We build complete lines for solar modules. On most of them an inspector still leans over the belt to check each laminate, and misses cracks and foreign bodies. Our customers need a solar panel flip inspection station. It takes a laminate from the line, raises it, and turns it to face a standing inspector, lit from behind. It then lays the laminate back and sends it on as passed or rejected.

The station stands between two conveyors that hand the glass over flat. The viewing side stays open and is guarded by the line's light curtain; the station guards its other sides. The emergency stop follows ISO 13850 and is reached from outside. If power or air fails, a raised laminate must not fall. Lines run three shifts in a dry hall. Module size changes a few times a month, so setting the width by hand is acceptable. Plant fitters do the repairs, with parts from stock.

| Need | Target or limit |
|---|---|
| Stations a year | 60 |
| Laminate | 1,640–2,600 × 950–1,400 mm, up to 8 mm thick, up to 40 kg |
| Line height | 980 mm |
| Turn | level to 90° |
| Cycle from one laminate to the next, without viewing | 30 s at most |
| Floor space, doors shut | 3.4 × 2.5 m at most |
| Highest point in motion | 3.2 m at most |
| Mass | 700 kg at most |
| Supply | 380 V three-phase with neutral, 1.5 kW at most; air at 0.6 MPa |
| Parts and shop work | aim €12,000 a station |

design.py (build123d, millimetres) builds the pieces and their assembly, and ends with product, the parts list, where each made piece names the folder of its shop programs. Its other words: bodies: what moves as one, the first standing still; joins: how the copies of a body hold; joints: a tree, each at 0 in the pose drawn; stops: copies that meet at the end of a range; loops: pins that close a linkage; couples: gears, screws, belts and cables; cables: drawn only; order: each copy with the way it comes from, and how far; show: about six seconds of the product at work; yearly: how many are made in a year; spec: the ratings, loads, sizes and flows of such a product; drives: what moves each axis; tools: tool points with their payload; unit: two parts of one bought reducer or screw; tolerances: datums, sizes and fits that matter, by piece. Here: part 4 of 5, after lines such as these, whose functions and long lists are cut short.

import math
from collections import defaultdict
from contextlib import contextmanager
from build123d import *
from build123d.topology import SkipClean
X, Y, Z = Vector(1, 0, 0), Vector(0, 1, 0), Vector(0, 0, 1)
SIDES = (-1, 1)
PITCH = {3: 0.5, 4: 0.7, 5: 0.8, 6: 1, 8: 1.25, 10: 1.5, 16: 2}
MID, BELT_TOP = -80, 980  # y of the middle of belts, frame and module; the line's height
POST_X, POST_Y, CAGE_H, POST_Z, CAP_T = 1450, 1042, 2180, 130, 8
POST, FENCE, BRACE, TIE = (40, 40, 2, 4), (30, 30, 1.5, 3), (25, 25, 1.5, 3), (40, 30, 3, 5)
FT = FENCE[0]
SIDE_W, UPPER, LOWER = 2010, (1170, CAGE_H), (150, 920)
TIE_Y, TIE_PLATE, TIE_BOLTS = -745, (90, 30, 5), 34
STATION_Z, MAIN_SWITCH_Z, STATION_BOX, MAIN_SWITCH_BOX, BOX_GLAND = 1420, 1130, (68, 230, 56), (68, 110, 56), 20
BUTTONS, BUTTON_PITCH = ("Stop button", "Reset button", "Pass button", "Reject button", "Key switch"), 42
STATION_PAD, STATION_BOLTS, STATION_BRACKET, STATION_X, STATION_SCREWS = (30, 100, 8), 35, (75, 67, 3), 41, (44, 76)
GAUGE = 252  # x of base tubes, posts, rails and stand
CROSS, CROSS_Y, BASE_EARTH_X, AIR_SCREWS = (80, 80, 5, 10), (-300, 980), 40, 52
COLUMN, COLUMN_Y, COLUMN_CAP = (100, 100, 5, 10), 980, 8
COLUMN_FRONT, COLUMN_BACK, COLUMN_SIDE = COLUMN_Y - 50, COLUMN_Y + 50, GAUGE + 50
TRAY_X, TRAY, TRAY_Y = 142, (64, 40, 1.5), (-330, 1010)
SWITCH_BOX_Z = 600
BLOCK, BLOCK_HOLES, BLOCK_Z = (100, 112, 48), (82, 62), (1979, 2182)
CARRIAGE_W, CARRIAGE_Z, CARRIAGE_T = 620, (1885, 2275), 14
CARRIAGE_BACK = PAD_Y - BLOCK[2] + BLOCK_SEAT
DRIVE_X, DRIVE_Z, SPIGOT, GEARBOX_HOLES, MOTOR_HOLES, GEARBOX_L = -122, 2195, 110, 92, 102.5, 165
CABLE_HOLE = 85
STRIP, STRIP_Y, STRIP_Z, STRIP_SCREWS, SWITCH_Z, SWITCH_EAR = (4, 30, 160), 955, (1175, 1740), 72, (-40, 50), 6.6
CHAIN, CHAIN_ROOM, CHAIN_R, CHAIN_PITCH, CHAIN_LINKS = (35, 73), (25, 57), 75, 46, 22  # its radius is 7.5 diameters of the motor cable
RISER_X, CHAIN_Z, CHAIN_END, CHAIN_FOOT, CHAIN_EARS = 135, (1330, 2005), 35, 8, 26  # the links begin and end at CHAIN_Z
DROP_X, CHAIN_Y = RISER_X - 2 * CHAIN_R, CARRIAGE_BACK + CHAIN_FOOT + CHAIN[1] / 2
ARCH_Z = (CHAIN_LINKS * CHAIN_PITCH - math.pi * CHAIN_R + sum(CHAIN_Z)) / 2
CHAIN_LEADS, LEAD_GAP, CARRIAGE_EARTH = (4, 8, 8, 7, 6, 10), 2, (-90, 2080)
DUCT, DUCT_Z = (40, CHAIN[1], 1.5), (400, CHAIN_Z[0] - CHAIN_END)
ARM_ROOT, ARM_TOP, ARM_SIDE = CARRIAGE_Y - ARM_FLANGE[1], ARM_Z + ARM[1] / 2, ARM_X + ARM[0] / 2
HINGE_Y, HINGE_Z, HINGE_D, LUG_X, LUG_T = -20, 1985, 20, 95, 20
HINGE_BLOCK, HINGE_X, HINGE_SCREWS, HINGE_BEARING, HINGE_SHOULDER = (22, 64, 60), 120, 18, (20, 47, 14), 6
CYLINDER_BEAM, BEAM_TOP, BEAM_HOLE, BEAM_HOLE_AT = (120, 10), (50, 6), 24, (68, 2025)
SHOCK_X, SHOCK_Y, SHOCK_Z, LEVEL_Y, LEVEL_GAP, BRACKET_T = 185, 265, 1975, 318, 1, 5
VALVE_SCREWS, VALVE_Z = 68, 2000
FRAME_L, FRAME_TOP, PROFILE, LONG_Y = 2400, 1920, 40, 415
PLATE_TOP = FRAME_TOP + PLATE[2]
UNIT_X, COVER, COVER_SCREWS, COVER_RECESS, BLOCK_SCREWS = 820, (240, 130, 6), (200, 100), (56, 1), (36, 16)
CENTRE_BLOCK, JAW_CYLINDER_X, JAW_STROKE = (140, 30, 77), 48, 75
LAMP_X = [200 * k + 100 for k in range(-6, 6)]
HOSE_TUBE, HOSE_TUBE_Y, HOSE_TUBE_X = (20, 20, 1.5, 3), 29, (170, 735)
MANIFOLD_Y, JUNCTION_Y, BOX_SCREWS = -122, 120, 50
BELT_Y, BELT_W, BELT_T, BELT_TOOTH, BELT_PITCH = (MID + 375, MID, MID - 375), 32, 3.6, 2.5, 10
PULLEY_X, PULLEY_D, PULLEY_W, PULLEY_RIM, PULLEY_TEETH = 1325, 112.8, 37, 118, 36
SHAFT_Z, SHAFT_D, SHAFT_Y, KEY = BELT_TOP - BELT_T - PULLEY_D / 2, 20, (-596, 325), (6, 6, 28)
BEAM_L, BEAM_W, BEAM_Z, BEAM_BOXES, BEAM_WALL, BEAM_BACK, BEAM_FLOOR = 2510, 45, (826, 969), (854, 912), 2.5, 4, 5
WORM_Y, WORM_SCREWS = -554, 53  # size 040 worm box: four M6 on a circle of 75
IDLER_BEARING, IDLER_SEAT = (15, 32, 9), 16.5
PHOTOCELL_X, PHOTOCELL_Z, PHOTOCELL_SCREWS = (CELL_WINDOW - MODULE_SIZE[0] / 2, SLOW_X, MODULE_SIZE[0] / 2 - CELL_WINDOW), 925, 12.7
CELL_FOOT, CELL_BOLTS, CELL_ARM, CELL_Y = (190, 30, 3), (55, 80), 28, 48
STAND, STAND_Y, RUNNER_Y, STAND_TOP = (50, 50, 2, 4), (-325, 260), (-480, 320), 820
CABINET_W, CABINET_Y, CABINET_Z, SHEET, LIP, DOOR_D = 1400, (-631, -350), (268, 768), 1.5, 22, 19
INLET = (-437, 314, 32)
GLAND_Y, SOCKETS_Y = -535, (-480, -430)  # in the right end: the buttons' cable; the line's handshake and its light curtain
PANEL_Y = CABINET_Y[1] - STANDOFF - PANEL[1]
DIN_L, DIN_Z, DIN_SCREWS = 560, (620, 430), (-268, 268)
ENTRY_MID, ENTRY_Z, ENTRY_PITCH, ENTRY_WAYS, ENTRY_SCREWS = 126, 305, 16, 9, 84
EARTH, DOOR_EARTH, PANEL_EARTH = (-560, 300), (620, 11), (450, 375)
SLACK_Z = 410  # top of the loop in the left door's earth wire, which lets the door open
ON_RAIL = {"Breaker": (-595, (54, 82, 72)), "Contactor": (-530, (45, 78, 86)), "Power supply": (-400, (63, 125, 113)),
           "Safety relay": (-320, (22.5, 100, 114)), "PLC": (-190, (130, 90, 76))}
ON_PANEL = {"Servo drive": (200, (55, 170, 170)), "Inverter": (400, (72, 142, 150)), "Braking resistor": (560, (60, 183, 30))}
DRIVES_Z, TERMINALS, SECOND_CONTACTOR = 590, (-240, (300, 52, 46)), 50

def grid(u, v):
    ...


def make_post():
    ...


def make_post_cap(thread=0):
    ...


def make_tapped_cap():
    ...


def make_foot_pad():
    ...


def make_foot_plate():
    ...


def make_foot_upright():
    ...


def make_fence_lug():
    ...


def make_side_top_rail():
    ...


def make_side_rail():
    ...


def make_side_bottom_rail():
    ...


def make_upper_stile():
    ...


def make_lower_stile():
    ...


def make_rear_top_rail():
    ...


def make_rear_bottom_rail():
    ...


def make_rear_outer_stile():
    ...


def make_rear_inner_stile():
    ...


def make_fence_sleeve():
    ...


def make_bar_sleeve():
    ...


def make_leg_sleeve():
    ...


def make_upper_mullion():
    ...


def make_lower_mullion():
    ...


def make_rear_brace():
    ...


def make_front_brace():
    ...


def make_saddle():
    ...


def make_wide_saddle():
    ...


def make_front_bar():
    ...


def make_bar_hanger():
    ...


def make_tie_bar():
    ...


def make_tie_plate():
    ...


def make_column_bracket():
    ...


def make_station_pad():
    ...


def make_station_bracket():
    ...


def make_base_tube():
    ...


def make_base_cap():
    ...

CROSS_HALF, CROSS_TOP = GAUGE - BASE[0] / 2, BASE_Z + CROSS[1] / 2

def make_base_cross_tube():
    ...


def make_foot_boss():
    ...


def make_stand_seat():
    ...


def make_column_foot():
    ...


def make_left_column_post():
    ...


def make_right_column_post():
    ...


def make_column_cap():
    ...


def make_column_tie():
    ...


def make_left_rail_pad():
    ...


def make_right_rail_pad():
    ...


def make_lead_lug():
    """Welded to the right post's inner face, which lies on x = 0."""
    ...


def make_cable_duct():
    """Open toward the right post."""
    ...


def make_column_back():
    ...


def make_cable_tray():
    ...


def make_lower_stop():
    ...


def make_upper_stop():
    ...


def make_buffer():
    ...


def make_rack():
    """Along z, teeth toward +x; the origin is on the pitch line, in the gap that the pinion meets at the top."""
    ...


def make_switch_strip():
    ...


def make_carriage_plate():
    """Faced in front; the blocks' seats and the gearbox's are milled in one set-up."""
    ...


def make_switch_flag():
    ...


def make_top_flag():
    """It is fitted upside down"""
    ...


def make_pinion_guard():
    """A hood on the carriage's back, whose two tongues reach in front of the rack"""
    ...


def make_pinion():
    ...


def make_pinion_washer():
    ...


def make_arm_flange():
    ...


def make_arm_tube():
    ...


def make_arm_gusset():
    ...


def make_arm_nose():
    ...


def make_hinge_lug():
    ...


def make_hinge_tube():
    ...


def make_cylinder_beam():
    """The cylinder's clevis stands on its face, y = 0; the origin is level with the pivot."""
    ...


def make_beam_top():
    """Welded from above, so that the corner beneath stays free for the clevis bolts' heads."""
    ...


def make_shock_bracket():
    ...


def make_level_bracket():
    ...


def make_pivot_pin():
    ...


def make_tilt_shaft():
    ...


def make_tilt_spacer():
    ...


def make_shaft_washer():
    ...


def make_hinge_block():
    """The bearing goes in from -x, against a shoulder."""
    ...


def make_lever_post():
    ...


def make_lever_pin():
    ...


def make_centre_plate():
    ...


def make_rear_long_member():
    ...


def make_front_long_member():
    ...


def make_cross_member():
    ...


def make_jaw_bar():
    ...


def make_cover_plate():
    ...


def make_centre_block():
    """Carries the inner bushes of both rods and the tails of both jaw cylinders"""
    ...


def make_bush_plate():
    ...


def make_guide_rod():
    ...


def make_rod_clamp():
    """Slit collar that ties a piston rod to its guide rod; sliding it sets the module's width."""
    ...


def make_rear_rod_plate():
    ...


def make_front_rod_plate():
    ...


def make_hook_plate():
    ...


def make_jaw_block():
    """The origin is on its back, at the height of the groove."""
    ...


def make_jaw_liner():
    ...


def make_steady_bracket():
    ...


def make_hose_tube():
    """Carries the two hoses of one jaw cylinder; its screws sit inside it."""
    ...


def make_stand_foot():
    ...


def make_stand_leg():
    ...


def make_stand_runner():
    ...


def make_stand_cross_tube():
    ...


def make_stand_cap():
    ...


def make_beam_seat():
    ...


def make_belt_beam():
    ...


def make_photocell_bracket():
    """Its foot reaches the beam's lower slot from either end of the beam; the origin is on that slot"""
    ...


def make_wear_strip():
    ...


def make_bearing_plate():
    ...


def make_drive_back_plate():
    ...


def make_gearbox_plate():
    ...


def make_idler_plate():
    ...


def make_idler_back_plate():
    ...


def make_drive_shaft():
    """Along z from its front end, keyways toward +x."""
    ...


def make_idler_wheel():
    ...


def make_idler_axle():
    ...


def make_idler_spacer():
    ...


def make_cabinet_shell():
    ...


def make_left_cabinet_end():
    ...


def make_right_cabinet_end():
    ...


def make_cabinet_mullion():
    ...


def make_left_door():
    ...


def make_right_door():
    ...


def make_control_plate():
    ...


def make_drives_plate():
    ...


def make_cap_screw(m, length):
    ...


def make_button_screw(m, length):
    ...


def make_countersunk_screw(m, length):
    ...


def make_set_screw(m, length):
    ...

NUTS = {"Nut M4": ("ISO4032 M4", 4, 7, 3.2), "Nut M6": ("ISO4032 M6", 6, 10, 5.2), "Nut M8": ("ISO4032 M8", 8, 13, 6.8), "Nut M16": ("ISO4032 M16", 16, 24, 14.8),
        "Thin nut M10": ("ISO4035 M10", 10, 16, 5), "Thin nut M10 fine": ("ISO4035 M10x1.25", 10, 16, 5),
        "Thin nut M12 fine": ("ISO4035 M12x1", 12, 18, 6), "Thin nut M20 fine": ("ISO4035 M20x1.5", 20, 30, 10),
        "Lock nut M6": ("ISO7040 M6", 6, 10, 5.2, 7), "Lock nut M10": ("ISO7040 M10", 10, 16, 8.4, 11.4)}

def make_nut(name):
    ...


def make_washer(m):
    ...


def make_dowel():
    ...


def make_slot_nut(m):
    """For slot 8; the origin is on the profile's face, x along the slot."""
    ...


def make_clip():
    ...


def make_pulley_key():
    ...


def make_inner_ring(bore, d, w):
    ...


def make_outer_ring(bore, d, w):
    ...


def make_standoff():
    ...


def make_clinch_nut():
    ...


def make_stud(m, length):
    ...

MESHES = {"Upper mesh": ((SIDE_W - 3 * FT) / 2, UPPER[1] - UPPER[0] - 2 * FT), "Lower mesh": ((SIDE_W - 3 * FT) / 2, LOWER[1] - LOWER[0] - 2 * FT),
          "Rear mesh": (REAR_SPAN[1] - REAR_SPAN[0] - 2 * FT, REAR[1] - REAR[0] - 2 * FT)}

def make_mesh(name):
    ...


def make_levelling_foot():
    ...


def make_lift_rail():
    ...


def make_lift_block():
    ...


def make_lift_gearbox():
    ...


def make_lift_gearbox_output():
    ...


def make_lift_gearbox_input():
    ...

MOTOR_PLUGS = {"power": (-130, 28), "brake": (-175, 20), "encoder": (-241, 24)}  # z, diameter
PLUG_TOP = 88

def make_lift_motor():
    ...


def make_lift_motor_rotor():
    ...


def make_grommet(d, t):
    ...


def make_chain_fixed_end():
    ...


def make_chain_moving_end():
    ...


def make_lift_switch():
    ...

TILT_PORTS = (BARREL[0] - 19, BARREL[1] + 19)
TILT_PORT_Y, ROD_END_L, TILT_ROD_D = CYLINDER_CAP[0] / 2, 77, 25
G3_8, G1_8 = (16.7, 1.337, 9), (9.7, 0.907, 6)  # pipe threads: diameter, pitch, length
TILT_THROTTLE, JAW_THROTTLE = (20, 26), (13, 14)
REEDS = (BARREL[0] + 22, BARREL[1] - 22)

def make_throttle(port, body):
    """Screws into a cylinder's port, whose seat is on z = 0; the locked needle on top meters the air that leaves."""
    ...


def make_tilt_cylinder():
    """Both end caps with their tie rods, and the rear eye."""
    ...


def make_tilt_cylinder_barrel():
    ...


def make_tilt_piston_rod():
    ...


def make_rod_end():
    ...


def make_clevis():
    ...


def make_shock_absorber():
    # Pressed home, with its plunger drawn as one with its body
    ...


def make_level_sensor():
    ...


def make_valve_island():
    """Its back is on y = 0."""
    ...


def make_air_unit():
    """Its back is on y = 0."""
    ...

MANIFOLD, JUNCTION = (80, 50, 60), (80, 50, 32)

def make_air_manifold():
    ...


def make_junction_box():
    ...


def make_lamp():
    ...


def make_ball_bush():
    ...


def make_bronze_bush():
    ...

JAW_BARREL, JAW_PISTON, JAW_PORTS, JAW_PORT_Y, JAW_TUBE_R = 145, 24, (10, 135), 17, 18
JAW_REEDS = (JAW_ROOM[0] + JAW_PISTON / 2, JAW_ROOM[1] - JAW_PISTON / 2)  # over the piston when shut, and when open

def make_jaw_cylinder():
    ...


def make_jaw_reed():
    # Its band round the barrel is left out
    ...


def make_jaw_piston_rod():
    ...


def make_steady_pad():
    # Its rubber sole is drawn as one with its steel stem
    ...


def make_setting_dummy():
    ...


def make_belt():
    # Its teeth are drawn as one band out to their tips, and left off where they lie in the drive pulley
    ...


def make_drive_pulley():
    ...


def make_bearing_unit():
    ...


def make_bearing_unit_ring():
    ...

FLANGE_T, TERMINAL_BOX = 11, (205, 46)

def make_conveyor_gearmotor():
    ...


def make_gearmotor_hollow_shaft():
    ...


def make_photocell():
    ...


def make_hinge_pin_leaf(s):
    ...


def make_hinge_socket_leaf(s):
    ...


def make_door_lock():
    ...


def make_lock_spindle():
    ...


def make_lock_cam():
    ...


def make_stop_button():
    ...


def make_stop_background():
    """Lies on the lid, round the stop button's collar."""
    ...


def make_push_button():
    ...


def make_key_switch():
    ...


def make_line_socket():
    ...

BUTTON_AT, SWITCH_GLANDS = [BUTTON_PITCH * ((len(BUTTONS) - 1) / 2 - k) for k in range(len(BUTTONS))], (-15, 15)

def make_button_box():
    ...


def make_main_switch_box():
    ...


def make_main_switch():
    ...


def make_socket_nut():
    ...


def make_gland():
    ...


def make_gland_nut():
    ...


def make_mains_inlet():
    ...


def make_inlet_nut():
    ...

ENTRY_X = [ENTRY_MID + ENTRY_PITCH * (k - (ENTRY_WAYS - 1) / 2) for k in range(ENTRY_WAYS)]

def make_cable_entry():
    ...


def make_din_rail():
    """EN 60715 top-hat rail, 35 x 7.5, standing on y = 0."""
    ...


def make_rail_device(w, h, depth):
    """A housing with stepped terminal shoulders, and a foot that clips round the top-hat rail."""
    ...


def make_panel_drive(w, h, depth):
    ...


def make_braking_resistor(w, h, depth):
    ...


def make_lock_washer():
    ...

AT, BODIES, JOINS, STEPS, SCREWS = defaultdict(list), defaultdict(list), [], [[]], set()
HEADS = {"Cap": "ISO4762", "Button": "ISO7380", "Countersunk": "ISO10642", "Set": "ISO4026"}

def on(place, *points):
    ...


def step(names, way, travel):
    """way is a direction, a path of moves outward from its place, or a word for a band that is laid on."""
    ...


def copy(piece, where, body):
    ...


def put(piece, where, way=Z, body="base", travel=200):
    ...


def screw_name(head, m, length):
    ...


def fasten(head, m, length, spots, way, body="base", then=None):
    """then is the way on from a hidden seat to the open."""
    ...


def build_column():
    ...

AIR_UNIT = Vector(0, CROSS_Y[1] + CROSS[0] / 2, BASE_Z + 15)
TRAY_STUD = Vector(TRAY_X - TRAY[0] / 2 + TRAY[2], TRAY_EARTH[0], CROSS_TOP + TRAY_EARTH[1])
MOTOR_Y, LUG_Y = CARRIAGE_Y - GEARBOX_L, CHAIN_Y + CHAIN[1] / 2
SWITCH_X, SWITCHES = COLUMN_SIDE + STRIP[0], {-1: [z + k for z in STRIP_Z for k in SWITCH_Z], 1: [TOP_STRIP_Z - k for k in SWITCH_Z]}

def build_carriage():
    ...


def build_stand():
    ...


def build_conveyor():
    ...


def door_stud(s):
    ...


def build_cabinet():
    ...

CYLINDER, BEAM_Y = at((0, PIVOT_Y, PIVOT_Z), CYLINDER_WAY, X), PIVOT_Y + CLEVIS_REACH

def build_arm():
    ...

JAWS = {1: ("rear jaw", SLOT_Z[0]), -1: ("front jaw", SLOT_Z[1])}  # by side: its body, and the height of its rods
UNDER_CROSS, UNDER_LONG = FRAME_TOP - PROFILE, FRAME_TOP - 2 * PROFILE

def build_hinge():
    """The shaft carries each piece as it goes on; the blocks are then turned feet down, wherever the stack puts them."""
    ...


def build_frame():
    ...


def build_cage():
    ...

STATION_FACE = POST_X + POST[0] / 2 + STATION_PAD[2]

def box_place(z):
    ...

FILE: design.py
def build_station():
    t = STATION_BRACKET[2]
    for z, box, size, devices in ((MAIN_SWITCH_Z, "Main switch box", MAIN_SWITCH_BOX, {"Main switch": 0}), (STATION_Z, "Button box", STATION_BOX, {**dict(zip(BUTTONS, BUTTON_AT)), "Stop background": BUTTON_AT[0]})):
        put("Station bracket", Pos(STATION_FACE, -POST_Y, z), X)
        fasten("Button", 6, 10, [(STATION_FACE + t, -POST_Y, z + s * STATION_BOLTS) for s in SIDES], X)
        step([copy(box, box_place(z), "base")] + [copy(name, box_place(z) * Pos(0, y, size[2]), "base") for name, y in devices.items()], X, 200)
        fasten("Button", 4, 8, on(box_place(z), *[(u, v, -t) for u, v in grid(*STATION_SCREWS)]), Y)


for build in (build_column, build_carriage, build_stand, build_conveyor, build_cabinet, build_arm, build_hinge, build_frame, build_cage, build_station):
    build()


# Cables and hoses
# Their ties, lugs and plugs are left out

POWER, SIGNAL, CONTROL, AIR, EARTH_WIRE = "black rubber", "grey rubber", "blue rubber", "#8fa3b3 plastic", "green rubber"


def lead(d, finish, *runs):
    """Each run is a body and the corners of the way on it, which are rounded to five diameters where there is room,
    or to the radius that follows a corner's x, y and z; between runs the lead hangs free."""
    through = []
    for body, *corners in runs:
        radii, corners = [(*c, 5 * d)[3] for c in corners], [Vector(tuple(c)[:3]) for c in corners]
        ways = [(b - a).normalized() for a, b in zip(corners, corners[1:])]
        lengths = [(b - a).length for a, b in zip(corners, corners[1:])]
        turns = [0] + [math.tan(math.radians(a.get_angle(b)) / 2) for a, b in zip(ways, ways[1:])] + [0]
        room = [length / max(a + b, 1e-6) for length, a, b in zip(lengths, turns, turns[1:])]
        back = [0] + [turn * min(r, a, b) for turn, r, a, b in zip(turns[1:], radii[1:], room, room[1:])] + [0]
        for k, way in enumerate(ways):
            for p in (corners[k] + way * back[k], corners[k + 1] - way * back[k + 1]):
                if not through or (p - Vector(through[-1][1])).length > 1:
                    through.append([body, [round(v, 2) for v in p], [round(v, 4) for v in way]])
    return {"d": d, "finish": finish, "through": through}


def terminal(name, end, across=0, deep=25):
    """A place on the upper (1) or lower (-1) face of a device in the cabinet."""
    x, size = {**ON_RAIL, **ON_PANEL, "Terminal row": TERMINALS}[name]
    z = DRIVES_Z if name in ON_PANEL else DIN_Z[name not in ON_RAIL]
    return Vector(x + across, PANEL_Y - deep, z + end * size[1] / 2)


def level(p, z):
    return p.X, p.Y, z


def jumper(d, finish, a, b, z):
    return lead(d, finish, ("base", a, level(a, z), level(b, z), b))

def cabinet_wiring():
    inlet, stud, second = Vector(24 - CABINET_W / 2, *INLET[:2]), Vector(EARTH[0], CABINET_Y[1] - 16, EARTH[1]), SECOND_CONTACTOR
    breaker, earth, door_earth = terminal("Breaker", -1), terminal("Terminal row", -1, -140), terminal("Terminal row", -1, -116)
    mains = [
        lead(12, POWER, ("base", inlet - Y * 5, (breaker.X, inlet.Y - 5, inlet.Z), (breaker.X, inlet.Y - 5, 430), level(breaker, 500), breaker)),
        jumper(8, POWER, terminal("Breaker", 1, 5), terminal("Contactor", 1), 705),
        jumper(6, POWER, terminal("Breaker", 1, -12, 12), terminal("Power supply", 1, -8, 12), 722),
        jumper(8, POWER, terminal("Contactor", -1, -8), terminal("Contactor", -1, second + 8), 535),
        jumper(8, POWER, terminal("Contactor", 1, second + 10, 40), terminal("Servo drive", 1, 0, 40), 735),
        jumper(8, POWER, terminal("Contactor", 1, second - 10, 52), terminal("Inverter", 1, 0, 52), 745),
        jumper(7, POWER, terminal("Servo drive", -1, 15, 45), terminal("Braking resistor", -1, 0, 15), 455)]
    control = [
        jumper(5, CONTROL, terminal("Power supply", -1, 0), terminal("Terminal row", 1, -120), 495),
        jumper(6, CONTROL, terminal("Terminal row", 1, -30), terminal("Safety relay", -1), 520),
        jumper(8, CONTROL, terminal("Terminal row", 1, 10), terminal("PLC", -1, 20), 515),
        jumper(4, CONTROL, terminal("Safety relay", 1), terminal("PLC", 1, -45), 700),
        jumper(6, SIGNAL, terminal("PLC", 1, 45), terminal("Servo drive", 1, -12), 710),
        jumper(6, SIGNAL, terminal("PLC", 1, 20, 12), terminal("Inverter", 1, -15, 12), 722),
        jumper(4, SIGNAL, terminal("Terminal row", 1, 90), terminal("Servo drive", -1, 0), 482)]  # the top limit
    stop = [
        jumper(5, CONTROL, terminal("Safety relay", -1, 0, 45), terminal("Contactor", -1, 12, 45), 520),  # each coil, with its mirror contact
        jumper(5, CONTROL, terminal("Safety relay", -1, 0, 55), terminal("Contactor", -1, second + 12, 55), 535),
        jumper(5, CONTROL, terminal("Safety relay", 1, 0, 62), terminal("Servo drive", 1, 0, 62), 712),  # safe torque off
        jumper(5, CONTROL, terminal("Safety relay", 1, 0, 72), terminal("Inverter", 1, 0, 72), 712),
        jumper(4, CONTROL, terminal("Servo drive", -1, 15, 17), terminal("Contactor", -1, -15, 17), 470),  # the brake's line, through both contactors
        jumper(4, CONTROL, terminal("Contactor", -1, 10, 12), terminal("Contactor", -1, second - 10, 12), 555),
        jumper(4, CONTROL, terminal("Contactor", -1, second + 15, 16), terminal("Terminal row", 1, -100, 16), 520)]
    earths = [
        lead(4, EARTH_WIRE, ("base", inlet + Y * 8, (stud.X, inlet.Y + 8, inlet.Z), (stud.X, stud.Y - 30, stud.Z), stud)),
        lead(4, EARTH_WIRE, ("base", stud + (3, 5, 0), stud + (40, 5, 0), stud + (90, -23, 0), level(earth, stud.Z), earth)),
        jumper(4, EARTH_WIRE, terminal("Terminal row", 1, -140, 10), terminal("Power supply", -1, -20, 10), 500),
        jumper(4, EARTH_WIRE, terminal("Terminal row", 1, 135, 30), terminal("Servo drive", -1, 15, 30), 482),
        jumper(4, EARTH_WIRE, terminal("Terminal row", 1, 120, 10), terminal("Inverter", -1, -20, 10), 476)]
    slack = [(-DOOR_EARTH[0], -560, SLACK_Z), (stud.X, -560, SLACK_Z), (stud.X, -560, 330)]
    for s, across, end in zip(SIDES, (-128, -104), ([*slack, (stud.X - 30, stud.Y - 30, 330), (stud.X - 30, stud.Y + 5, stud.Z), stud + (-3, 5, 0)],
                                                    [(560, -560, 330), (door_earth.X, -560, 330), level(door_earth, 330), door_earth])):
        tip, start = door_stud(s) + Z * 10, terminal("Terminal row", -1, across, 10)
        earths += [lead(4, EARTH_WIRE, ("left door" if s < 0 else "right door", tip, level(tip, 310)), ("base", (tip.X, -605, 330), (tip.X, -560, 330), *end)),
                   lead(4, EARTH_WIRE, ("base", start, level(start, PANEL_EARTH[1]), (s * (PANEL_EARTH[0] - 3), start.Y, PANEL_EARTH[1])))]
    line = [lead(6, SIGNAL, ("base", (CABINET_W / 2 - 45, y, ENTRY_Z), (580, y, ENTRY_Z), (480, front, 285), (end.X, front, 285), level(end, 285), end))
            for y, front, end in zip(SOCKETS_Y, (-522, -514), (terminal("Terminal row", -1, across) for across in (-50, -35)))]
    return mains + control + stop + earths + line


def station_leads():
    """Down the post, under the fence and along the back of the tie bar."""
    def gland(z, size, x):
        return on(box_place(z), (x, -size[1] / 2 - BOX_GLAND, size[2] / 2 - 4))[0]
    switch, buttons, end = gland(MAIN_SWITCH_Z, MAIN_SWITCH_BOX, SWITCH_GLANDS[0]), gland(STATION_Z, STATION_BOX, 0), terminal("Terminal row", -1, -15)
    x, y, z, inlet = STATION_FACE + 1, TIE_Y + TIE[0] / 2 + 7, LOWER[0] + FT / 2, Vector(-CABINET_W / 2 - 8, *INLET[:2])
    return [lead(12, POWER, ("base", switch, switch - Z * 40, (x, -1010, 900), (x, -1010, 110), (1380, -1010, 110), (1380, y, 110), (1200, y, z), (inlet.X - 80, y, z), inlet - X * 80, inlet)),
            lead(10, SIGNAL, ("base", buttons, buttons - Z * 40, (x + 20, -960, 1200), (x + 20, -960, 1050), (x, -980, 900), (x, -980, 125), (1365, -980, 125), (1365, y + 12, 125), (1200, y + 12, z),
                              (800, y + 12, z), (800, GLAND_Y, ENTRY_Z), (end.X, GLAND_Y, ENTRY_Z), level(end, ENTRY_Z), end))]


def to_entry(end, way, y, k=None):
    """From a device's lower face, at depth y, out through a way of the cable entry. Up to three thin leads share a way, k being 0, 1 or 2."""
    r, a = (0, 0) if k is None else (2.6, k * math.tau / 3)
    x, z = ENTRY_X[way] + r * math.sin(a), ENTRY_Z + r * math.cos(a)
    return [end, *([level(end, z + 130), (x, y, z + 70)] if abs(end.X - x) < 60 else [level(end, z)]), (x, y, z), (x, -280, z)]


def along_tray(way, y, layer=0):
    x, z = TRAY_X + 10 * (way - 4.5), CROSS_TOP + 10 + 8 * layer
    return [(x, -215, z + 55), (x, -150, z), (x, y, z)]


VALVES = Vector(0, ARM_ROOT - 62, VALVE_Z)  # the front of the valve island


def lift_leads():
    def plug(name, z):
        y, d = MOTOR_Y + MOTOR_PLUGS[name][0], MOTOR_PLUGS[name][1]
        top = DRIVE_Z + PLUG_TOP - 10
        return [(0, y + 160, z), (0, y + 70, top), (0, y, top), (DRIVE_X + d / 2, y, top)]
    front = CHAIN_Y - (sum(CHAIN_LEADS) + LEAD_GAP * (len(CHAIN_LEADS) - 1)) / 2
    earth_y, *ys = [front + sum(CHAIN_LEADS[:k]) + LEAD_GAP * k + d / 2 for k, d in enumerate(CHAIN_LEADS)]
    zs, screw = [DRIVE_Z + y - ys[2] for y in ys], Vector(CARRIAGE_EARTH[0], CARRIAGE_BACK + 3, CARRIAGE_EARTH[1])
    ends = [(terminal("Terminal row", -1, 100), -445), (terminal("Servo drive", -1, -15, 70), -434), (terminal("Terminal row", -1, 125), -470), (terminal("Servo drive", -1, -15, 135), -499)]
    starts = [[(BASE_EARTH_X, CROSS_Y[1], CROSS_TOP + 3), (BASE_EARTH_X, CROSS_Y[1], 215), (BASE_EARTH_X, earth_y, 215), (BASE_EARTH_X, earth_y, 260)],
              [AIR_UNIT + (42, 30, 0), AIR_UNIT + (90, 30, 0), AIR_UNIT + (90, 30, 75), (90, ys[0], AIR_UNIT.Z + 75), (90, ys[0], 300)]]
    for way, ((end, depth), y) in enumerate(zip(ends, ys[1:]), 4):
        run = along_tray(way, y)
        starts.append(to_entry(end, way, depth) + run + [(run[0][0], y, 290)])
    finals = [[(0, ARM_ROOT - 18, zs[0]), (0, ARM_ROOT - 18, VALVE_Z + 45)], [(0, ARM_ROOT - 45, zs[1]), (0, ARM_ROOT - 45, VALVE_Z + 42)],
              plug("encoder", zs[2]), plug("brake", zs[3]), plug("power", zs[4])]
    finals = [[(screw.X, earth_y, screw.Z), screw]] + [[(screw.X, y, 2040), (0, y, z), *final] for y, z, final in zip(ys, zs, finals)]
    top, under = ARCH_Z + CHAIN_R, CHAIN_Z[1] - CHAIN_END - 45
    return [lead(d, finish, ("base", *start, (RISER_X, y, DUCT_Z[0] - 30), (RISER_X, y, CHAIN_Z[0])),
                 ("carriage", (RISER_X, y, ARCH_Z), (RISER_X, y, top, CHAIN_R), (DROP_X, y, top, CHAIN_R), (DROP_X, y, under), (screw.X, y, under), *final))
            for d, finish, start, y, final in zip(CHAIN_LEADS, (EARTH_WIRE, AIR, SIGNAL, SIGNAL, POWER, POWER), starts, [earth_y] + ys, finals)]


def base_leads():
    def from_row(across, way, y, k=None):
        return to_entry(terminal("Terminal row", -1, across), way, y, k)
    box, motor = Vector(-COLUMN_SIDE - 12, COLUMN_Y, SWITCH_BOX_Z), Vector(TERMINAL_BOX[0] - PULLEY_X, WORM_Y, SHAFT_Z + 32)
    behind, beside, under, coil = STAND_Y[0] + 45, -GAUGE - 35, BEAM_Z[0] - 12, AIR_UNIT + (34, 42, 35)
    to_box = along_tray(3, 820)
    leads = [
        lead(9, POWER, ("base", *to_entry(terminal("Inverter", -1, 0, 60), 8, PANEL_Y - 60), (ENTRY_X[8], behind, 730), (beside, behind, 730),
                        (beside, behind, under), (beside, BELT_Y[2] + 15, under), (motor.X + 120, BELT_Y[2] + 15, under), (motor.X + 120, motor.Y, under), motor + X * 120, motor)),
        lead(4, EARTH_WIRE, ("base", *from_row(-92, 1, -400, 2), (BASE_EARTH_X, -270, 250), (BASE_EARTH_X, CROSS_Y[0], 220), (BASE_EARTH_X, CROSS_Y[0], CROSS_TOP + 3))),
        lead(4, EARTH_WIRE, ("base", *from_row(-80, 1, -406, 1), (TRAY_STUD.X - 11, TRAY_STUD.Y, 260), TRAY_STUD + (-11, 0, 3))),
        lead(5, SIGNAL, ("base", *from_row(20, 2, -412, 0), *along_tray(2, coil.Y), coil)),
        lead(6, SIGNAL, ("base", *from_row(70, 3, -434), *to_box, (to_box[0][0], 820, 270), (box.X - 8, 860, 270),
                         (box.X - 8, 900, 400), (box.X - 8, box.Y - 15, 500), box + (-8, -15, -JUNCTION[0] / 2)))]
    for k, z in enumerate(SWITCHES[-1]):
        y = STRIP_Y + 26 + 6 * k
        leads.append(lead(4, SIGNAL, ("base", (box.X, y, box.Z + JUNCTION[0] / 2), (box.X, y, z + 5), (box.X, STRIP_Y + 9, z + 5))))
    for k, z in enumerate(SWITCHES[1]):
        x, y, rise, run = -box.X, STRIP_Y + 32 - 6 * k, 780 + 10 * k, along_tray(2, 780 + 10 * k, 2 - k)
        leads.append(lead(4, SIGNAL, ("base", *from_row(32 + 12 * k, 2, -418 - 6 * k, k + 1), *run, (run[0][0], rise, 260 - 6 * k), (x, rise, 260 - 6 * k), (x, y, 260 - 6 * k),
                                      (x, y, z - 5), (x, STRIP_Y + 9, z - 5))))
    for k, cell in enumerate(PHOTOCELL_X):
        start, y, z, back = to_entry(terminal("PLC", -1, 39 + 6 * k, 50), 0, PANEL_Y - 50, k), MID + BEAM_W / 2 + 5, 885 - 6 * k, MID + CELL_Y + 5
        x, level_z = start[-1][0], start[-1][2]
        leads.append(lead(4, SIGNAL, ("base", *start, (x, y, level_z), (x, y, z), (0.8 * cell, y, z), (0.85 * cell, back, z), (cell, back, z), (cell, back, PHOTOCELL_Z - 16))))
    return leads


def arm_leads():
    def from_valves(x, dz, to_x, z, y):
        return VALVES + (x, 0, dz), VALVES + (x, -50, dz), (to_x, 630, z), (to_x, y, z)
    over, port, pilot = ARM_TOP + 16, TILT_PORT_Y + 10, TILT_PORT_Y + 20
    leads = [
        lead(8, AIR, ("carriage", *from_valves(0, 30, 0, over, 560)), ("cylinder", *on(CYLINDER, (0, port, TILT_PORTS[0] - 20), (0, port, TILT_PORTS[0] - 10)))),
        lead(8, AIR, ("carriage", *from_valves(9, 15, 18, over, 560)),
             ("cylinder", *on(CYLINDER, (18, port + 4, 40), (18, port + 4, 120), (0, port, 220), (0, port, TILT_PORTS[1] - 10)))),
        # Each check valve's pilot tube branches off the other port's hose at the valve island
        lead(4, AIR, ("carriage", *from_valves(-9, 15, -12, over, 560)), ("cylinder", *on(CYLINDER, (0, pilot, TILT_PORTS[0] - 20), (0, pilot, TILT_PORTS[0] - 10)))),
        lead(4, AIR, ("carriage", *from_valves(-9, 30, -24, over, 560)),
             ("cylinder", *on(CYLINDER, (-18, pilot, 40), (-18, pilot, 120), (0, pilot, 220), (0, pilot, TILT_PORTS[1] - 10)))),
        lead(4, SIGNAL, ("carriage", *from_valves(-36, 0, -60, over + 6, LEVEL_Y), (-SHOCK_X, LEVEL_Y, over + 6), (-SHOCK_X, LEVEL_Y, PLATE_TOP + LEVEL_GAP + 62)))]
    for k, z in enumerate(REEDS):
        x = 66 + 6 * k
        leads.append(lead(4, SIGNAL, ("carriage", *from_valves(32 + 8 * k, 30, x, over, 490)), ("cylinder", *on(CYLINDER, (x, 30, 60), (x, 30, z), (48, 30, z)))))
    # Through the cylinder beam, over the tilt shaft and down through the centre plate's window
    under = FRAME_TOP - MANIFOLD[2]
    for k, finish in enumerate((SIGNAL, AIR, AIR)):
        x, y, hole = 52 + 7 * k, HINGE_Y - 40, (BEAM_HOLE_AT[0] + 4 * (k - 1), BEAM_HOLE_AT[1] + 4 * (k % 2) - 2 * (1 - k % 2))
        end = [(x, y, 1850), (10, JUNCTION_Y, 1850), (10, JUNCTION_Y, FRAME_TOP - JUNCTION[2])] if k == 0 else [(x, y, 1825), (16 * k - 8, MANIFOLD_Y - 10, 1825), (16 * k - 8, MANIFOLD_Y - 10, under)]
        leads.append(lead(6, finish, ("carriage", *from_valves(28 + 8 * k, -30, *hole, 470), (x, 350, 2008), (x, HINGE_Y + 5, 2008)), ("frame", (x, y, PLATE_TOP), *end)))
    return leads


def frame_leads():
    leads, z, lamp_y, lamp_z = [], UNDER_CROSS - 14, 280, UNDER_LONG - 14
    for s in SIDES:
        def run(d, finish, *corners):
            return lead(d, finish, ("frame", *[(s * x, y, z) for x, y, z in corners]))
        for side, (_, rod_z) in JAWS.items():
            x, port_z, mouth = UNIT_X - side * JAW_CYLINDER_X, rod_z - side * (JAW_PORT_Y + JAW_THROTTLE[1] / 2), HOSE_TUBE_X[1]
            near, far = (MID + side * (CENTRE_BLOCK[1] / 2 + p) for p in JAW_PORTS)
            for k in SIDES:
                y, outlet = MID + side * (HOSE_TUBE_Y + 4 * k), (MANIFOLD_Y + 13 + 4 * k * side, z + 7 + 7 * side)
                start = [(MANIFOLD[0] / 2, *outlet), (80, *outlet), (145, y, z)] if side > 0 else [(MANIFOLD[0] / 2, y, z)]
                if k < 0:
                    end = [(mouth + 2, y, z), (x - 14, near, port_z), (x - 6, near, port_z)] if side > 0 else [(mouth + 15, y, z), (790, near, port_z), (x - 6, near, port_z)]
                else:
                    end = [(x, y, z), (x, far - 40, port_z), (x, far - 6, port_z)] if side > 0 else [(775, y, z), (775, far, port_z), (x - 6, far, port_z)]
                leads.append(run(6, AIR, *start, *end))
            for k, along in enumerate(JAW_REEDS):
                reed, y, low, beside = MID + side * (CENTRE_BLOCK[1] / 2 + along), MID + side * (HOSE_TUBE_Y + 14 + 4 * k), UNDER_LONG + 8, x + side * (JAW_TUBE_R + 4)
                out, drop = JUNCTION_Y + side * (8 + 8 * k), 130 - side * (5 + 5 * k)
                leads.append(run(3, SIGNAL, (JUNCTION[0] / 2, out, 1900), (drop, out, 1900), (drop, out, low), (drop, y, low), (730, y, low),
                                 (755, reed, rod_z - 45), (beside, reed, rod_z - 45), (beside, reed, rod_z - 4)))
        lamps = [x for x in LAMP_X if x > 0]
        leads.append(run(5, SIGNAL, (28, JUNCTION_Y + 12, FRAME_TOP - JUNCTION[2]), (28, JUNCTION_Y + 12, lamp_z), (28, lamp_y, lamp_z), (lamps[0] - 12, lamp_y, lamp_z)))
        leads += [run(5, SIGNAL, (a + 12, lamp_y, lamp_z), (b - 12, lamp_y, lamp_z)) for a, b in zip(lamps, lamps[1:])]
    return leads


def copies(piece, shape):
    return [where * shape for where in AT[piece]]


if __name__ == "__main__":
    assembly = Compound(children=[
        *copies("Base tube", make_base_tube()),  # Base tube
        *copies("Base cross tube", make_base_cross_tube()),  # Base cross tube
        *copies("Base cap", make_base_cap()),  # Base cap
        *copies("Foot boss", make_foot_boss()),  # Foot boss
        *copies("Stand seat", make_stand_seat()),  # Stand seat
        *copies("Column foot", make_column_foot()),  # Column foot
        *copies("Left column post", make_left_column_post()),  # Left column post
        *copies("Right column post", make_right_column_post()),  # Right column post
        *copies("Column tie", make_column_tie()),  # Column tie
        *copies("Lead lug", make_lead_lug()),  # Lead lug
        *copies("Column cap", make_column_cap()),  # Column cap
        *copies("Left rail pad", make_left_rail_pad()),  # Left rail pad
        *copies("Right rail pad", make_right_rail_pad()),  # Right rail pad
        *copies("Levelling foot", make_levelling_foot()),  # Levelling foot
        *copies("Cable tray", make_cable_tray()),  # Cable tray
        *copies("Air unit", make_air_unit()),  # Air unit
        *copies("Cable duct", make_cable_duct()),  # Cable duct
        *copies("Chain fixed end", make_chain_fixed_end()),  # Chain fixed end
        *copies("Junction box", make_junction_box()),  # Junction box
        *copies("Lift rail", make_lift_rail()),  # Lift rail
        *copies("Rack", make_rack()),  # Rack
        *copies("Lower stop", make_lower_stop()),  # Lower stop
        *copies("Buffer", make_buffer()),  # Buffer
        *copies("Switch strip", make_switch_strip()),  # Switch strip
        *copies("Lift switch", make_lift_switch()),  # Lift switch
        *copies("Carriage plate", make_carriage_plate()),  # Carriage plate
        *copies("Dowel", make_dowel()),  # Dowel
        *copies("Lift block", make_lift_block()),  # Lift block
        *copies("Grommet", make_grommet(CABLE_HOLE, CARRIAGE_T)),  # Grommet
        *copies("Chain moving end", make_chain_moving_end()),  # Chain moving end
        *copies("Pinion guard", make_pinion_guard()),  # Pinion guard
        *copies("Switch flag", make_switch_flag()),  # Switch flag
        *copies("Top flag", make_top_flag()),  # Top flag
        *copies("Upper stop", make_upper_stop()),  # Upper stop
        *copies("Lift gearbox", make_lift_gearbox()),  # Lift gearbox
        *copies("Lift gearbox output", make_lift_gearbox_output()),  # Lift gearbox output
        *copies("Lift gearbox input", make_lift_gearbox_input()),  # Lift gearbox input
        *copies("Pinion", make_pinion()),  # Pinion
        *copies("Pinion washer", make_pinion_washer()),  # Pinion washer
        *copies("Lift motor", make_lift_motor()),  # Lift motor
        *copies("Lift motor rotor", make_lift_motor_rotor()),  # Lift motor rotor
        *copies("Column back", make_column_back()),  # Column back
        *copies("Stand foot", make_stand_foot()),  # Stand foot
        *copies("Stand leg", make_stand_leg()),  # Stand leg
        *copies("Leg sleeve", make_leg_sleeve()),  # Leg sleeve
        *copies("Stand runner", make_stand_runner()),  # Stand runner
        *copies("Stand cross tube", make_stand_cross_tube()),  # Stand cross tube
        *copies("Stand cap", make_stand_cap()),  # Stand cap
        *copies("Beam seat", make_beam_seat()),  # Beam seat
        *copies("Drive shaft", make_drive_shaft()),  # Drive shaft
        *copies("Drive back plate", make_drive_back_plate()),  # Drive back plate
        *copies("Pulley key", make_pulley_key()),  # Pulley key
        *copies("Drive pulley", make_drive_pulley()),  # Drive pulley
        *copies("Belt beam", make_belt_beam()),  # Belt beam
        *copies("Wear strip", make_wear_strip()),  # Wear strip
        *copies("Idler back plate", make_idler_back_plate()),  # Idler back plate
        *copies("Idler wheel", make_idler_wheel()),  # Idler wheel
        *copies("Idler bearing inner ring", make_inner_ring(*IDLER_BEARING)),  # Idler bearing inner ring
        *copies("Idler bearing outer ring", make_outer_ring(*IDLER_BEARING)),  # Idler bearing outer ring
        *copies("Idler axle", make_idler_axle()),  # Idler axle
        *copies("Idler spacer", make_idler_spacer()),  # Idler spacer
        *copies("Belt", make_belt()),  # Belt
        *copies("Idler plate", make_idler_plate()),  # Idler plate
        *copies("Bearing plate", make_bearing_plate()),  # Bearing plate
        *copies("Bearing unit", make_bearing_unit()),  # Bearing unit
        *copies("Bearing unit ring", make_bearing_unit_ring()),  # Bearing unit ring
        *copies("Photocell bracket", make_photocell_bracket()),  # Photocell bracket
        *copies("Photocell", make_photocell()),  # Photocell
        *copies("Gearbox plate", make_gearbox_plate()),  # Gearbox plate
        *copies("Conveyor gearmotor", make_conveyor_gearmotor()),  # Conveyor gearmotor
        *copies("Gearmotor hollow shaft", make_gearmotor_hollow_shaft()),  # Gearmotor hollow shaft
        *copies("Cabinet shell", make_cabinet_shell()),  # Cabinet shell
        *copies("Cabinet mullion", make_cabinet_mullion()),  # Cabinet mullion
        *copies("Left cabinet end", make_left_cabinet_end()),  # Left cabinet end
        *copies("Right cabinet end", make_right_cabinet_end()),  # Right cabinet end
        *copies("Standoff", make_standoff()),  # Standoff
        *copies("Earth stud", make_stud(6, 16)),  # Earth stud
        *copies("Cable entry", make_cable_entry()),  # Cable entry
        *copies("Mains inlet", make_mains_inlet()),  # Mains inlet
        *copies("Inlet nut", make_inlet_nut()),  # Inlet nut
        *copies("Gland", make_gland()),  # Gland
        *copies("Gland nut", make_gland_nut()),  # Gland nut
        *copies("Line socket", make_line_socket()),  # Line socket
        *copies("Socket nut", make_socket_nut()),  # Socket nut
        *copies("Control plate", make_control_plate()),  # Control plate
        *copies("Top hat rail", make_din_rail()),  # Top hat rail
        *copies("Breaker", make_rail_device(*ON_RAIL["Breaker"][1])),  # Breaker
        *copies("Contactor", make_rail_device(*ON_RAIL["Contactor"][1])),  # Contactor
        *copies("Power supply", make_rail_device(*ON_RAIL["Power supply"][1])),  # Power supply
        *copies("Safety relay", make_rail_device(*ON_RAIL["Safety relay"][1])),  # Safety relay
        *copies("PLC", make_rail_device(*ON_RAIL["PLC"][1])),  # PLC
        *copies("Terminal row", make_rail_device(*TERMINALS[1])),  # Terminal row
        *copies("Drives plate", make_drives_plate()),  # Drives plate
        *copies("Servo drive", make_panel_drive(*ON_PANEL["Servo drive"][1])),  # Servo drive
        *copies("Inverter", make_panel_drive(*ON_PANEL["Inverter"][1])),  # Inverter
        *copies("Braking resistor", make_braking_resistor(*ON_PANEL["Braking resistor"][1])),  # Braking resistor
        *copies("Left door", make_left_door()),  # Left door
        *copies("Left hinge socket", make_hinge_socket_leaf(-1)),  # Left hinge socket
        *copies("Door earth stud", make_stud(4, 10)),  # Door earth stud
        *copies("Door lock", make_door_lock()),  # Door lock
        *copies("Lock spindle", make_lock_spindle()),  # Lock spindle
        *copies("Lock cam", make_lock_cam()),  # Lock cam
        *copies("Lock washer", make_lock_washer()),  # Lock washer
        *copies("Left hinge pin", make_hinge_pin_leaf(-1)),  # Left hinge pin
        *copies("Right door", make_right_door()),  # Right door
        *copies("Right hinge socket", make_hinge_socket_leaf(1)),  # Right hinge socket
        *copies("Right hinge pin", make_hinge_pin_leaf(1)),  # Right hinge pin
        *copies("Arm flange", make_arm_flange()),  # Arm flange
        *copies("Arm tube", make_arm_tube()),  # Arm tube
        *copies("Cylinder beam", make_cylinder_beam()),  # Cylinder beam
        *copies("Beam top", make_beam_top()),  # Beam top
        *copies("Beam grommet", make_grommet(BEAM_HOLE, CYLINDER_BEAM[1])),  # Beam grommet
        *copies("Arm nose", make_arm_nose()),  # Arm nose
        *copies("Hinge lug", make_hinge_lug()),  # Hinge lug
        *copies("Hinge tube", make_hinge_tube()),  # Hinge tube
        *copies("Shock bracket", make_shock_bracket()),  # Shock bracket
        *copies("Level bracket", make_level_bracket()),  # Level bracket
        *copies("Arm gusset", make_arm_gusset()),  # Arm gusset
        *copies("Valve island", make_valve_island()),  # Valve island
        *copies("Tilt cylinder", make_tilt_cylinder()),  # Tilt cylinder
        *copies("Tilt cylinder barrel", make_tilt_cylinder_barrel()),  # Tilt cylinder barrel
        *copies("Tilt piston rod", make_tilt_piston_rod()),  # Tilt piston rod
        *copies("Tilt throttle", make_throttle(G3_8, TILT_THROTTLE)),  # Tilt throttle
        *copies("Rod end", make_rod_end()),  # Rod end
        *copies("Clevis", make_clevis()),  # Clevis
        *copies("Pivot pin", make_pivot_pin()),  # Pivot pin
        *copies("Clip", make_clip()),  # Clip
        *copies("Shock absorber", make_shock_absorber()),  # Shock absorber
        *copies("Level sensor", make_level_sensor()),  # Level sensor
        *copies("Rear long member", make_rear_long_member()),  # Rear long member
        *copies("Cross member", make_cross_member()),  # Cross member
        *copies("Front long member", make_front_long_member()),  # Front long member
        *copies("Centre plate", make_centre_plate()),  # Centre plate
        *copies("Hinge block", make_hinge_block()),  # Hinge block
        *copies("Tilt bearing inner ring", make_inner_ring(*HINGE_BEARING)),  # Tilt bearing inner ring
        *copies("Tilt bearing outer ring", make_outer_ring(*HINGE_BEARING)),  # Tilt bearing outer ring
        *copies("Tilt spacer", make_tilt_spacer()),  # Tilt spacer
        *copies("Lever post", make_lever_post()),  # Lever post
        *copies("Air manifold", make_air_manifold()),  # Air manifold
        *copies("Centre block", make_centre_block()),  # Centre block
        *copies("Bronze bush", make_bronze_bush()),  # Bronze bush
        *copies("Jaw cylinder", make_jaw_cylinder()),  # Jaw cylinder
        *copies("Jaw piston rod", make_jaw_piston_rod()),  # Jaw piston rod
        *copies("Jaw reed", make_jaw_reed()),  # Jaw reed
        *copies("Jaw throttle", make_throttle(G1_8, JAW_THROTTLE)),  # Jaw throttle
        *copies("Rod clamp", make_rod_clamp()),  # Rod clamp
        *copies("Cover plate", make_cover_plate()),  # Cover plate
        *copies("Bush plate", make_bush_plate()),  # Bush plate
        *copies("Ball bush", make_ball_bush()),  # Ball bush
        *copies("Guide rod", make_guide_rod()),  # Guide rod
        *copies("Jaw bar", make_jaw_bar()),  # Jaw bar
        *copies("Front rod plate", make_front_rod_plate()),  # Front rod plate
        *copies("Hook plate", make_hook_plate()),  # Hook plate
        *copies("Jaw block", make_jaw_block()),  # Jaw block
        *copies("Jaw liner", make_jaw_liner()),  # Jaw liner
        *copies("Rear rod plate", make_rear_rod_plate()),  # Rear rod plate
        *copies("Hose tube", make_hose_tube()),  # Hose tube
        *copies("Lamp", make_lamp()),  # Lamp
        *copies("Steady bracket", make_steady_bracket()),  # Steady bracket
        *copies("Steady pad", make_steady_pad()),  # Steady pad
        *copies("Tilt shaft", make_tilt_shaft()),  # Tilt shaft
        *copies("Shaft washer", make_shaft_washer()),  # Shaft washer
        *copies("Lever pin", make_lever_pin()),  # Lever pin
        *copies("Setting dummy", make_setting_dummy()),  # Setting dummy
        *copies("Post", make_post()),  # Post
        *copies("Tapped cap", make_tapped_cap()),  # Tapped cap
        *copies("Fence lug", make_fence_lug()),  # Fence lug
        *copies("Foot pad", make_foot_pad()),  # Foot pad
        *copies("Foot plate", make_foot_plate()),  # Foot plate
        *copies("Foot upright", make_foot_upright()),  # Foot upright
        *copies("Post cap", make_post_cap()),  # Post cap
        *copies("Side bottom rail", make_side_bottom_rail()),  # Side bottom rail
        *copies("Lower stile", make_lower_stile()),  # Lower stile
        *copies("Side rail", make_side_rail()),  # Side rail
        *copies("Side fence sleeve", make_fence_sleeve()),  # Side fence sleeve
        *copies("Lower mullion", make_lower_mullion()),  # Lower mullion
        *copies("Lower mesh", make_mesh("Lower mesh")),  # Lower mesh
        *copies("Upper stile", make_upper_stile()),  # Upper stile
        *copies("Side top rail", make_side_top_rail()),  # Side top rail
        *copies("Upper mullion", make_upper_mullion()),  # Upper mullion
        *copies("Upper mesh", make_mesh("Upper mesh")),  # Upper mesh
        *copies("Column bracket", make_column_bracket()),  # Column bracket
        *copies("Rear bottom rail", make_rear_bottom_rail()),  # Rear bottom rail
        *copies("Rear inner stile", make_rear_inner_stile()),  # Rear inner stile
        *copies("Rear outer stile", make_rear_outer_stile()),  # Rear outer stile
        *copies("Rear top rail", make_rear_top_rail()),  # Rear top rail
        *copies("Fence sleeve", make_fence_sleeve()),  # Fence sleeve
        *copies("Rear mesh", make_mesh("Rear mesh")),  # Rear mesh
        *copies("Tie bar", make_tie_bar()),  # Tie bar
        *copies("Tie plate", make_tie_plate()),  # Tie plate
        *copies("Front bar", make_front_bar()),  # Front bar
        *copies("Bar sleeve", make_bar_sleeve()),  # Bar sleeve
        *copies("Bar hanger", make_bar_hanger()),  # Bar hanger
        *copies("Rear brace", make_rear_brace()),  # Rear brace
        *copies("Front brace", make_front_brace()),  # Front brace
        *copies("Saddle", make_saddle()),  # Saddle
        *copies("Wide saddle", make_wide_saddle()),  # Wide saddle
        *copies("Station pad", make_station_pad()),  # Station pad
        *copies("Station bracket", make_station_bracket()),  # Station bracket
        *copies("Main switch box", make_main_switch_box()),  # Main switch box
        *copies("Main switch", make_main_switch()),  # Main switch
        *copies("Button box", make_button_box()),  # Button box
        *copies("Stop button", make_stop_button()),  # Stop button
        *copies("Stop background", make_stop_background()),  # Stop background
        *copies("Reset button", make_push_button()),  # Reset button
        *copies("Pass button", make_push_button()),  # Pass button
        *copies("Reject button", make_push_button()),  # Reject button
        *copies("Key switch", make_key_switch()),  # Key switch
        *copies("Button screw M4x6", make_button_screw(4, 6)),  # Button screw M4x6
        *copies("Button screw M4x8, nylon patch", make_button_screw(4, 8)),  # Button screw M4x8, nylon patch
        *copies("Button screw M4x10", make_button_screw(4, 10)),  # Button screw M4x10
        *copies("Button screw M5x8", make_button_screw(5, 8)),  # Button screw M5x8
        *copies("Button screw M5x10", make_button_screw(5, 10)),  # Button screw M5x10
        *copies("Button screw M5x16, thread lock", make_button_screw(5, 16)),  # Button screw M5x16, thread lock
        *copies("Button screw M5x35", make_button_screw(5, 35)),  # Button screw M5x35
        *copies("Button screw M6x10, thread lock", make_button_screw(6, 10)),  # Button screw M6x10, thread lock
        *copies("Button screw M6x12, thread lock", make_button_screw(6, 12)),  # Button screw M6x12, thread lock
        *copies("Button screw M6x16, nylon patch", make_button_screw(6, 16)),  # Button screw M6x16, nylon patch
        *copies("Button screw M6x20, thread lock", make_button_screw(6, 20)),  # Button screw M6x20, thread lock
        *copies("Button screw M6x45", make_button_screw(6, 45)),  # Button screw M6x45
        *copies("Button screw M6x55", make_button_screw(6, 55)),  # Button screw M6x55
        *copies("Button screw M6x60, thread lock", make_button_screw(6, 60)),  # Button screw M6x60, thread lock
        *copies("Button screw M8x12, thread lock", make_button_screw(8, 12)),  # Button screw M8x12, thread lock
        *copies("Button screw M8x16, thread lock", make_button_screw(8, 16)),  # Button screw M8x16, thread lock
        *copies("Button screw M8x20, thread lock", make_button_screw(8, 20)),  # Button screw M8x20, thread lock
        *copies("Button screw M8x45, thread lock", make_button_screw(8, 45)),  # Button screw M8x45, thread lock
        *copies("Button screw M8x60, thread lock", make_button_screw(8, 60)),  # Button screw M8x60, thread lock
        *copies("Cap screw M3x10", make_cap_screw(3, 10)),  # Cap screw M3x10
        *copies("Cap screw M3x14", make_cap_screw(3, 14)),  # Cap screw M3x14
        *copies("Cap screw M4x70", make_cap_screw(4, 70)),  # Cap screw M4x70

        *copies("Cap screw M5x12, nylon patch", make_cap_screw(5, 12)),  # Cap screw M5x12, nylon patch
        *copies("Cap screw M5x16, thread lock", make_cap_screw(5, 16)),  # Cap screw M5x16, thread lock
        *copies("Cap screw M5x20, thread lock", make_cap_screw(5, 20)),  # Cap screw M5x20, thread lock
        *copies("Cap screw M6x25, thread lock", make_cap_screw(6, 25)),  # Cap screw M6x25, thread lock
        *copies("Cap screw M6x30, thread lock", make_cap_screw(6, 30)),  # Cap screw M6x30, thread lock
        *copies("Cap screw M6x35, thread lock", make_cap_screw(6, 35)),  # Cap screw M6x35, thread lock
        *copies("Cap screw M6x40, thread lock", make_cap_screw(6, 40)),  # Cap screw M6x40, thread lock
        *copies("Cap screw M8x16, thread lock", make_cap_screw(8, 16)),  # Cap screw M8x16, thread lock
        *copies("Cap screw M8x25, thread lock", make_cap_screw(8, 25)),  # Cap screw M8x25, thread lock
        *copies("Cap screw M8x30, thread lock", make_cap_screw(8, 30)),  # Cap screw M8x30, thread lock
        *copies("Cap screw M8x35, thread lock", make_cap_screw(8, 35)),  # Cap screw M8x35, thread lock
        *copies("Cap screw M10x30, thread lock", make_cap_screw(10, 30)),  # Cap screw M10x30, thread lock
        *copies("Cap screw M10x35", make_cap_screw(10, 35)),  # Cap screw M10x35
        *copies("Clinch nut M4", make_clinch_nut()),  # Clinch nut M4
        *copies("Countersunk screw M4x25, thread lock", make_countersunk_screw(4, 25)),  # Countersunk screw M4x25, thread lock
        *copies("Countersunk screw M5x16, thread lock", make_countersunk_screw(5, 16)),  # Countersunk screw M5x16, thread lock
        *copies("Countersunk screw M6x16, thread lock", make_countersunk_screw(6, 16)),  # Countersunk screw M6x16, thread lock
        *copies("Countersunk screw M8x30, thread lock", make_countersunk_screw(8, 30)),  # Countersunk screw M8x30, thread lock
        *copies("Lock nut M6", make_nut("Lock nut M6")),  # Lock nut M6
        *copies("Lock nut M10", make_nut("Lock nut M10")),  # Lock nut M10
        *copies("Nut M4", make_nut("Nut M4")),  # Nut M4
        *copies("Nut M6", make_nut("Nut M6")),  # Nut M6
        *copies("Nut M8", make_nut("Nut M8")),  # Nut M8
        *copies("Nut M16", make_nut("Nut M16")),  # Nut M16
        *copies("Set screw M5x6, thread lock", make_set_screw(5, 6)),  # Set screw M5x6, thread lock
        *copies("Set screw M6x12, thread lock", make_set_screw(6, 12)),  # Set screw M6x12, thread lock
        *copies("Slot nut M6", make_slot_nut(6)),  # Slot nut M6
        *copies("Slot nut M8", make_slot_nut(8)),  # Slot nut M8
        *copies("Thin nut M10", make_nut("Thin nut M10")),  # Thin nut M10
        *copies("Thin nut M10 fine", make_nut("Thin nut M10 fine")),  # Thin nut M10 fine
        *copies("Thin nut M12 fine", make_nut("Thin nut M12 fine")),  # Thin nut M12 fine
        *copies("Thin nut M20 fine", make_nut("Thin nut M20 fine")),  # Thin nut M20 fine
        *copies("Washer M8", make_washer(8)),  # Washer M8
        *copies("Washer M10", make_washer(10)),  # Washer M10
    ])


# The product

def made(material, finish, *names):
    return {name: {"folder": name.lower().replace(" ", "_"), "material": material, "finish": finish} for name in names}


def bought(what, finish, material, grams, *threads):
    return {"bought": what, "finish": finish, "material": material, "grams": grams, **({"threads": list(threads)} if threads else {})}


def thread(male, d, start, end, pitch=None):
    return {"male": male, "d": d, "pitch": pitch or PITCH[d], "from": list(start), "to": list(end)}


def taps(d, way, depth, spots):
    return [thread(False, d, p, Vector(p) + way * depth) for p in spots]


STEEL, SHEET_STEEL, ALUMINIUM, EXTRUSION, SHAFT_STEEL = "mild steel S235", "steel DC01", "aluminium 6061-T6", "aluminium 6063-T6", "steel C45"
PALE, DARK, TEAL, GREY, BLUE = "#cbc8bc paint", "#2b2b2a paint", "#4f8f8a paint", "#8b8b86 paint", "#3c86b8 paint"
ZINC, ANODISED, BLACK = "zinc steel", "anodised aluminium", "black plastic"
RAILS = "profile rail guide, size 35, with two flange blocks (HGW35CC)"
GEARBOX = "planetary gearbox, frame 120, 25:1, 210 N m, with keyed shaft"
SERVO = "AC servo motor, frame 130, 1 kW, 4.8 N m, 2000 rpm, with 10 N m brake and multi-turn absolute encoder"
TILT_CYLINDER = "pneumatic cylinder, bore 80, stroke 200, 6 bar, cushioned, with two reed position sensors"
JAW_CYLINDER = "pneumatic cylinder, bore 32, stroke 75, 6 bar, with sprung end lock (550 N, rod in) and two reed position sensors"
ENERGY_CHAIN = "energy chain, 25 x 57 inside, radius 75, 22 links, with end brackets and strain relief"
BUTTON_BOX = "push-button station 24 V: emergency stop with two NC contacts and a yellow background, reset, pass, reject and a key switch"
MAIN_SWITCH = "enclosed rotary main switch, three-pole 380 V 16 A, lockable, with two glands"
WORM = "worm geared motor, size 040, 30:1, three-phase 380 V 0.18 kW 1400 rpm, hollow shaft 20"
UNIT, LOCK = "pressed round flange bearing unit SBPF204, bore 20, self-aligning, sealed", "quarter-turn cabinet lock, 90 degrees between its own stops, with friction spring"

PIECES = {
    **made(STEEL, PALE, "Post", "Post cap", "Tapped cap", "Foot pad", "Fence lug", "Rear top rail", "Rear bottom rail", "Rear outer stile", "Rear inner stile",
           "Rear brace", "Front brace", "Saddle", "Wide saddle", "Front bar", "Hose tube", "Fence sleeve", "Bar sleeve", "Station pad", "Station bracket"),
    **made(STEEL, DARK, "Side top rail", "Side rail", "Side bottom rail", "Upper stile", "Lower stile", "Upper mullion", "Lower mullion", "Tie bar", "Tie plate"),
    **made(STEEL, BLUE, "Bar hanger"),
    **made(STEEL, TEAL, "Base tube", "Base cap", "Base cross tube", "Foot boss", "Stand seat", "Column foot", "Left column post", "Right column post", "Column cap", "Column tie",
           "Left rail pad", "Right rail pad", "Lead lug"),
    **made(STEEL, GREY, "Carriage plate", "Arm flange", "Arm tube", "Arm gusset", "Arm nose", "Hinge lug", "Hinge tube", "Cylinder beam", "Beam top", "Shock bracket", "Level bracket",
           "Stand foot", "Stand leg", "Leg sleeve", "Stand runner", "Stand cross tube", "Stand cap", "Beam seat"),
    **made(ALUMINIUM, GREY, "Bearing plate", "Drive back plate", "Gearbox plate", "Idler plate", "Idler back plate"),
    **made(STEEL, ZINC, "Foot plate", "Foot upright", "Column bracket", "Lower stop", "Upper stop", "Switch strip", "Switch flag", "Top flag", "Photocell bracket",
           "Hinge block", "Lever post", "Front rod plate", "Hook plate", "Steady bracket"),
    **made(STEEL, "#3f7d3a paint", "Rear rod plate"),
    **made(SHEET_STEEL, GREY, "Column back", "Cable tray", "Pinion guard"),
    **made(SHEET_STEEL, PALE, "Cabinet shell", "Left cabinet end", "Right cabinet end", "Cabinet mullion", "Left door", "Right door"),
    **made("galvanised steel DX51D", ZINC, "Control plate", "Drives plate", "Cable duct"),
    **made(SHAFT_STEEL, "blackened steel", "Rack", "Pinion", "Pinion washer"),
    **made(SHAFT_STEEL, "steel", "Pivot pin", "Tilt shaft", "Tilt spacer", "Shaft washer", "Lever pin", "Drive shaft", "Idler axle", "Idler spacer"),
    **made("hardened shaft steel", "steel", "Guide rod"),
    **made(ALUMINIUM, ANODISED, "Centre plate", "Cover plate", "Centre block", "Bush plate", "Rod clamp", "Idler wheel", "Jaw block"),
    **made(EXTRUSION, ANODISED, "Rear long member", "Front long member", "Cross member", "Jaw bar", "Belt beam"),
    **made("rubber EPDM", "grey rubber", "Jaw liner"),
    **made("rubber NBR", "black rubber", "Buffer"),
    **made("HDPE", "white plastic", "Wear strip"),
    **{screw_name(head, m, length): {"bought": f"{HEADS[head]} M{m}x{length}"} for head, m, length in sorted(SCREWS)},
    **{name: {"bought": sizes[0]} for name, sizes in NUTS.items()},
    **{name: {"bought": standard} for name, standard in {
        "Washer M8": "ISO7089 M8", "Washer M10": "ISO7089 M10", "Gland": "GLAND M16", "Dowel": "ISO2338 8x24", "Clip": "DIN6799 12", "Standoff": "STANDOFF M6x12", "Clinch nut M4": "CLINCH M4", "Earth stud": "STUD M6x16",
        "Door earth stud": "STUD M4x10", "Tilt bearing inner ring": "BEARING 6204", "Tilt bearing outer ring": "BEARING 6204",
        "Idler bearing inner ring": "BEARING 6002", "Idler bearing outer ring": "BEARING 6002"}.items()},  # tilt and idler bearings are the sealed 2RS type, greased for life
    **{f"Slot nut M{m}": bought(f"T-slot nut, slot 8, M{m}", ZINC, STEEL, 14, thread(False, m, (0, 0, -1), (0, 0, -10))) for m in (6, 8)},
    **{name: bought(f"welded wire mesh 40 x 40 x 3, sheared to {w:.0f} x {h:.0f}", PALE if name == "Rear mesh" else DARK, STEEL, round(w * h * 0.00278))
       for name, (w, h) in MESHES.items()},
    "Levelling foot": bought("levelling foot M16 x 100, base 80", ZINC, STEEL, 520, thread(True, 16, (0, 0, 30), (0, 0, 130))),
    "Lift rail": bought(RAILS, "#6f9f62 paint", "bearing steel 100Cr6", 6800),
    "Lift block": bought(RAILS, "steel", "bearing steel 100Cr6", 1560, *taps(10, Y, 18, [(x, -BLOCK[2], z) for x, z in grid(*BLOCK_HOLES)])),
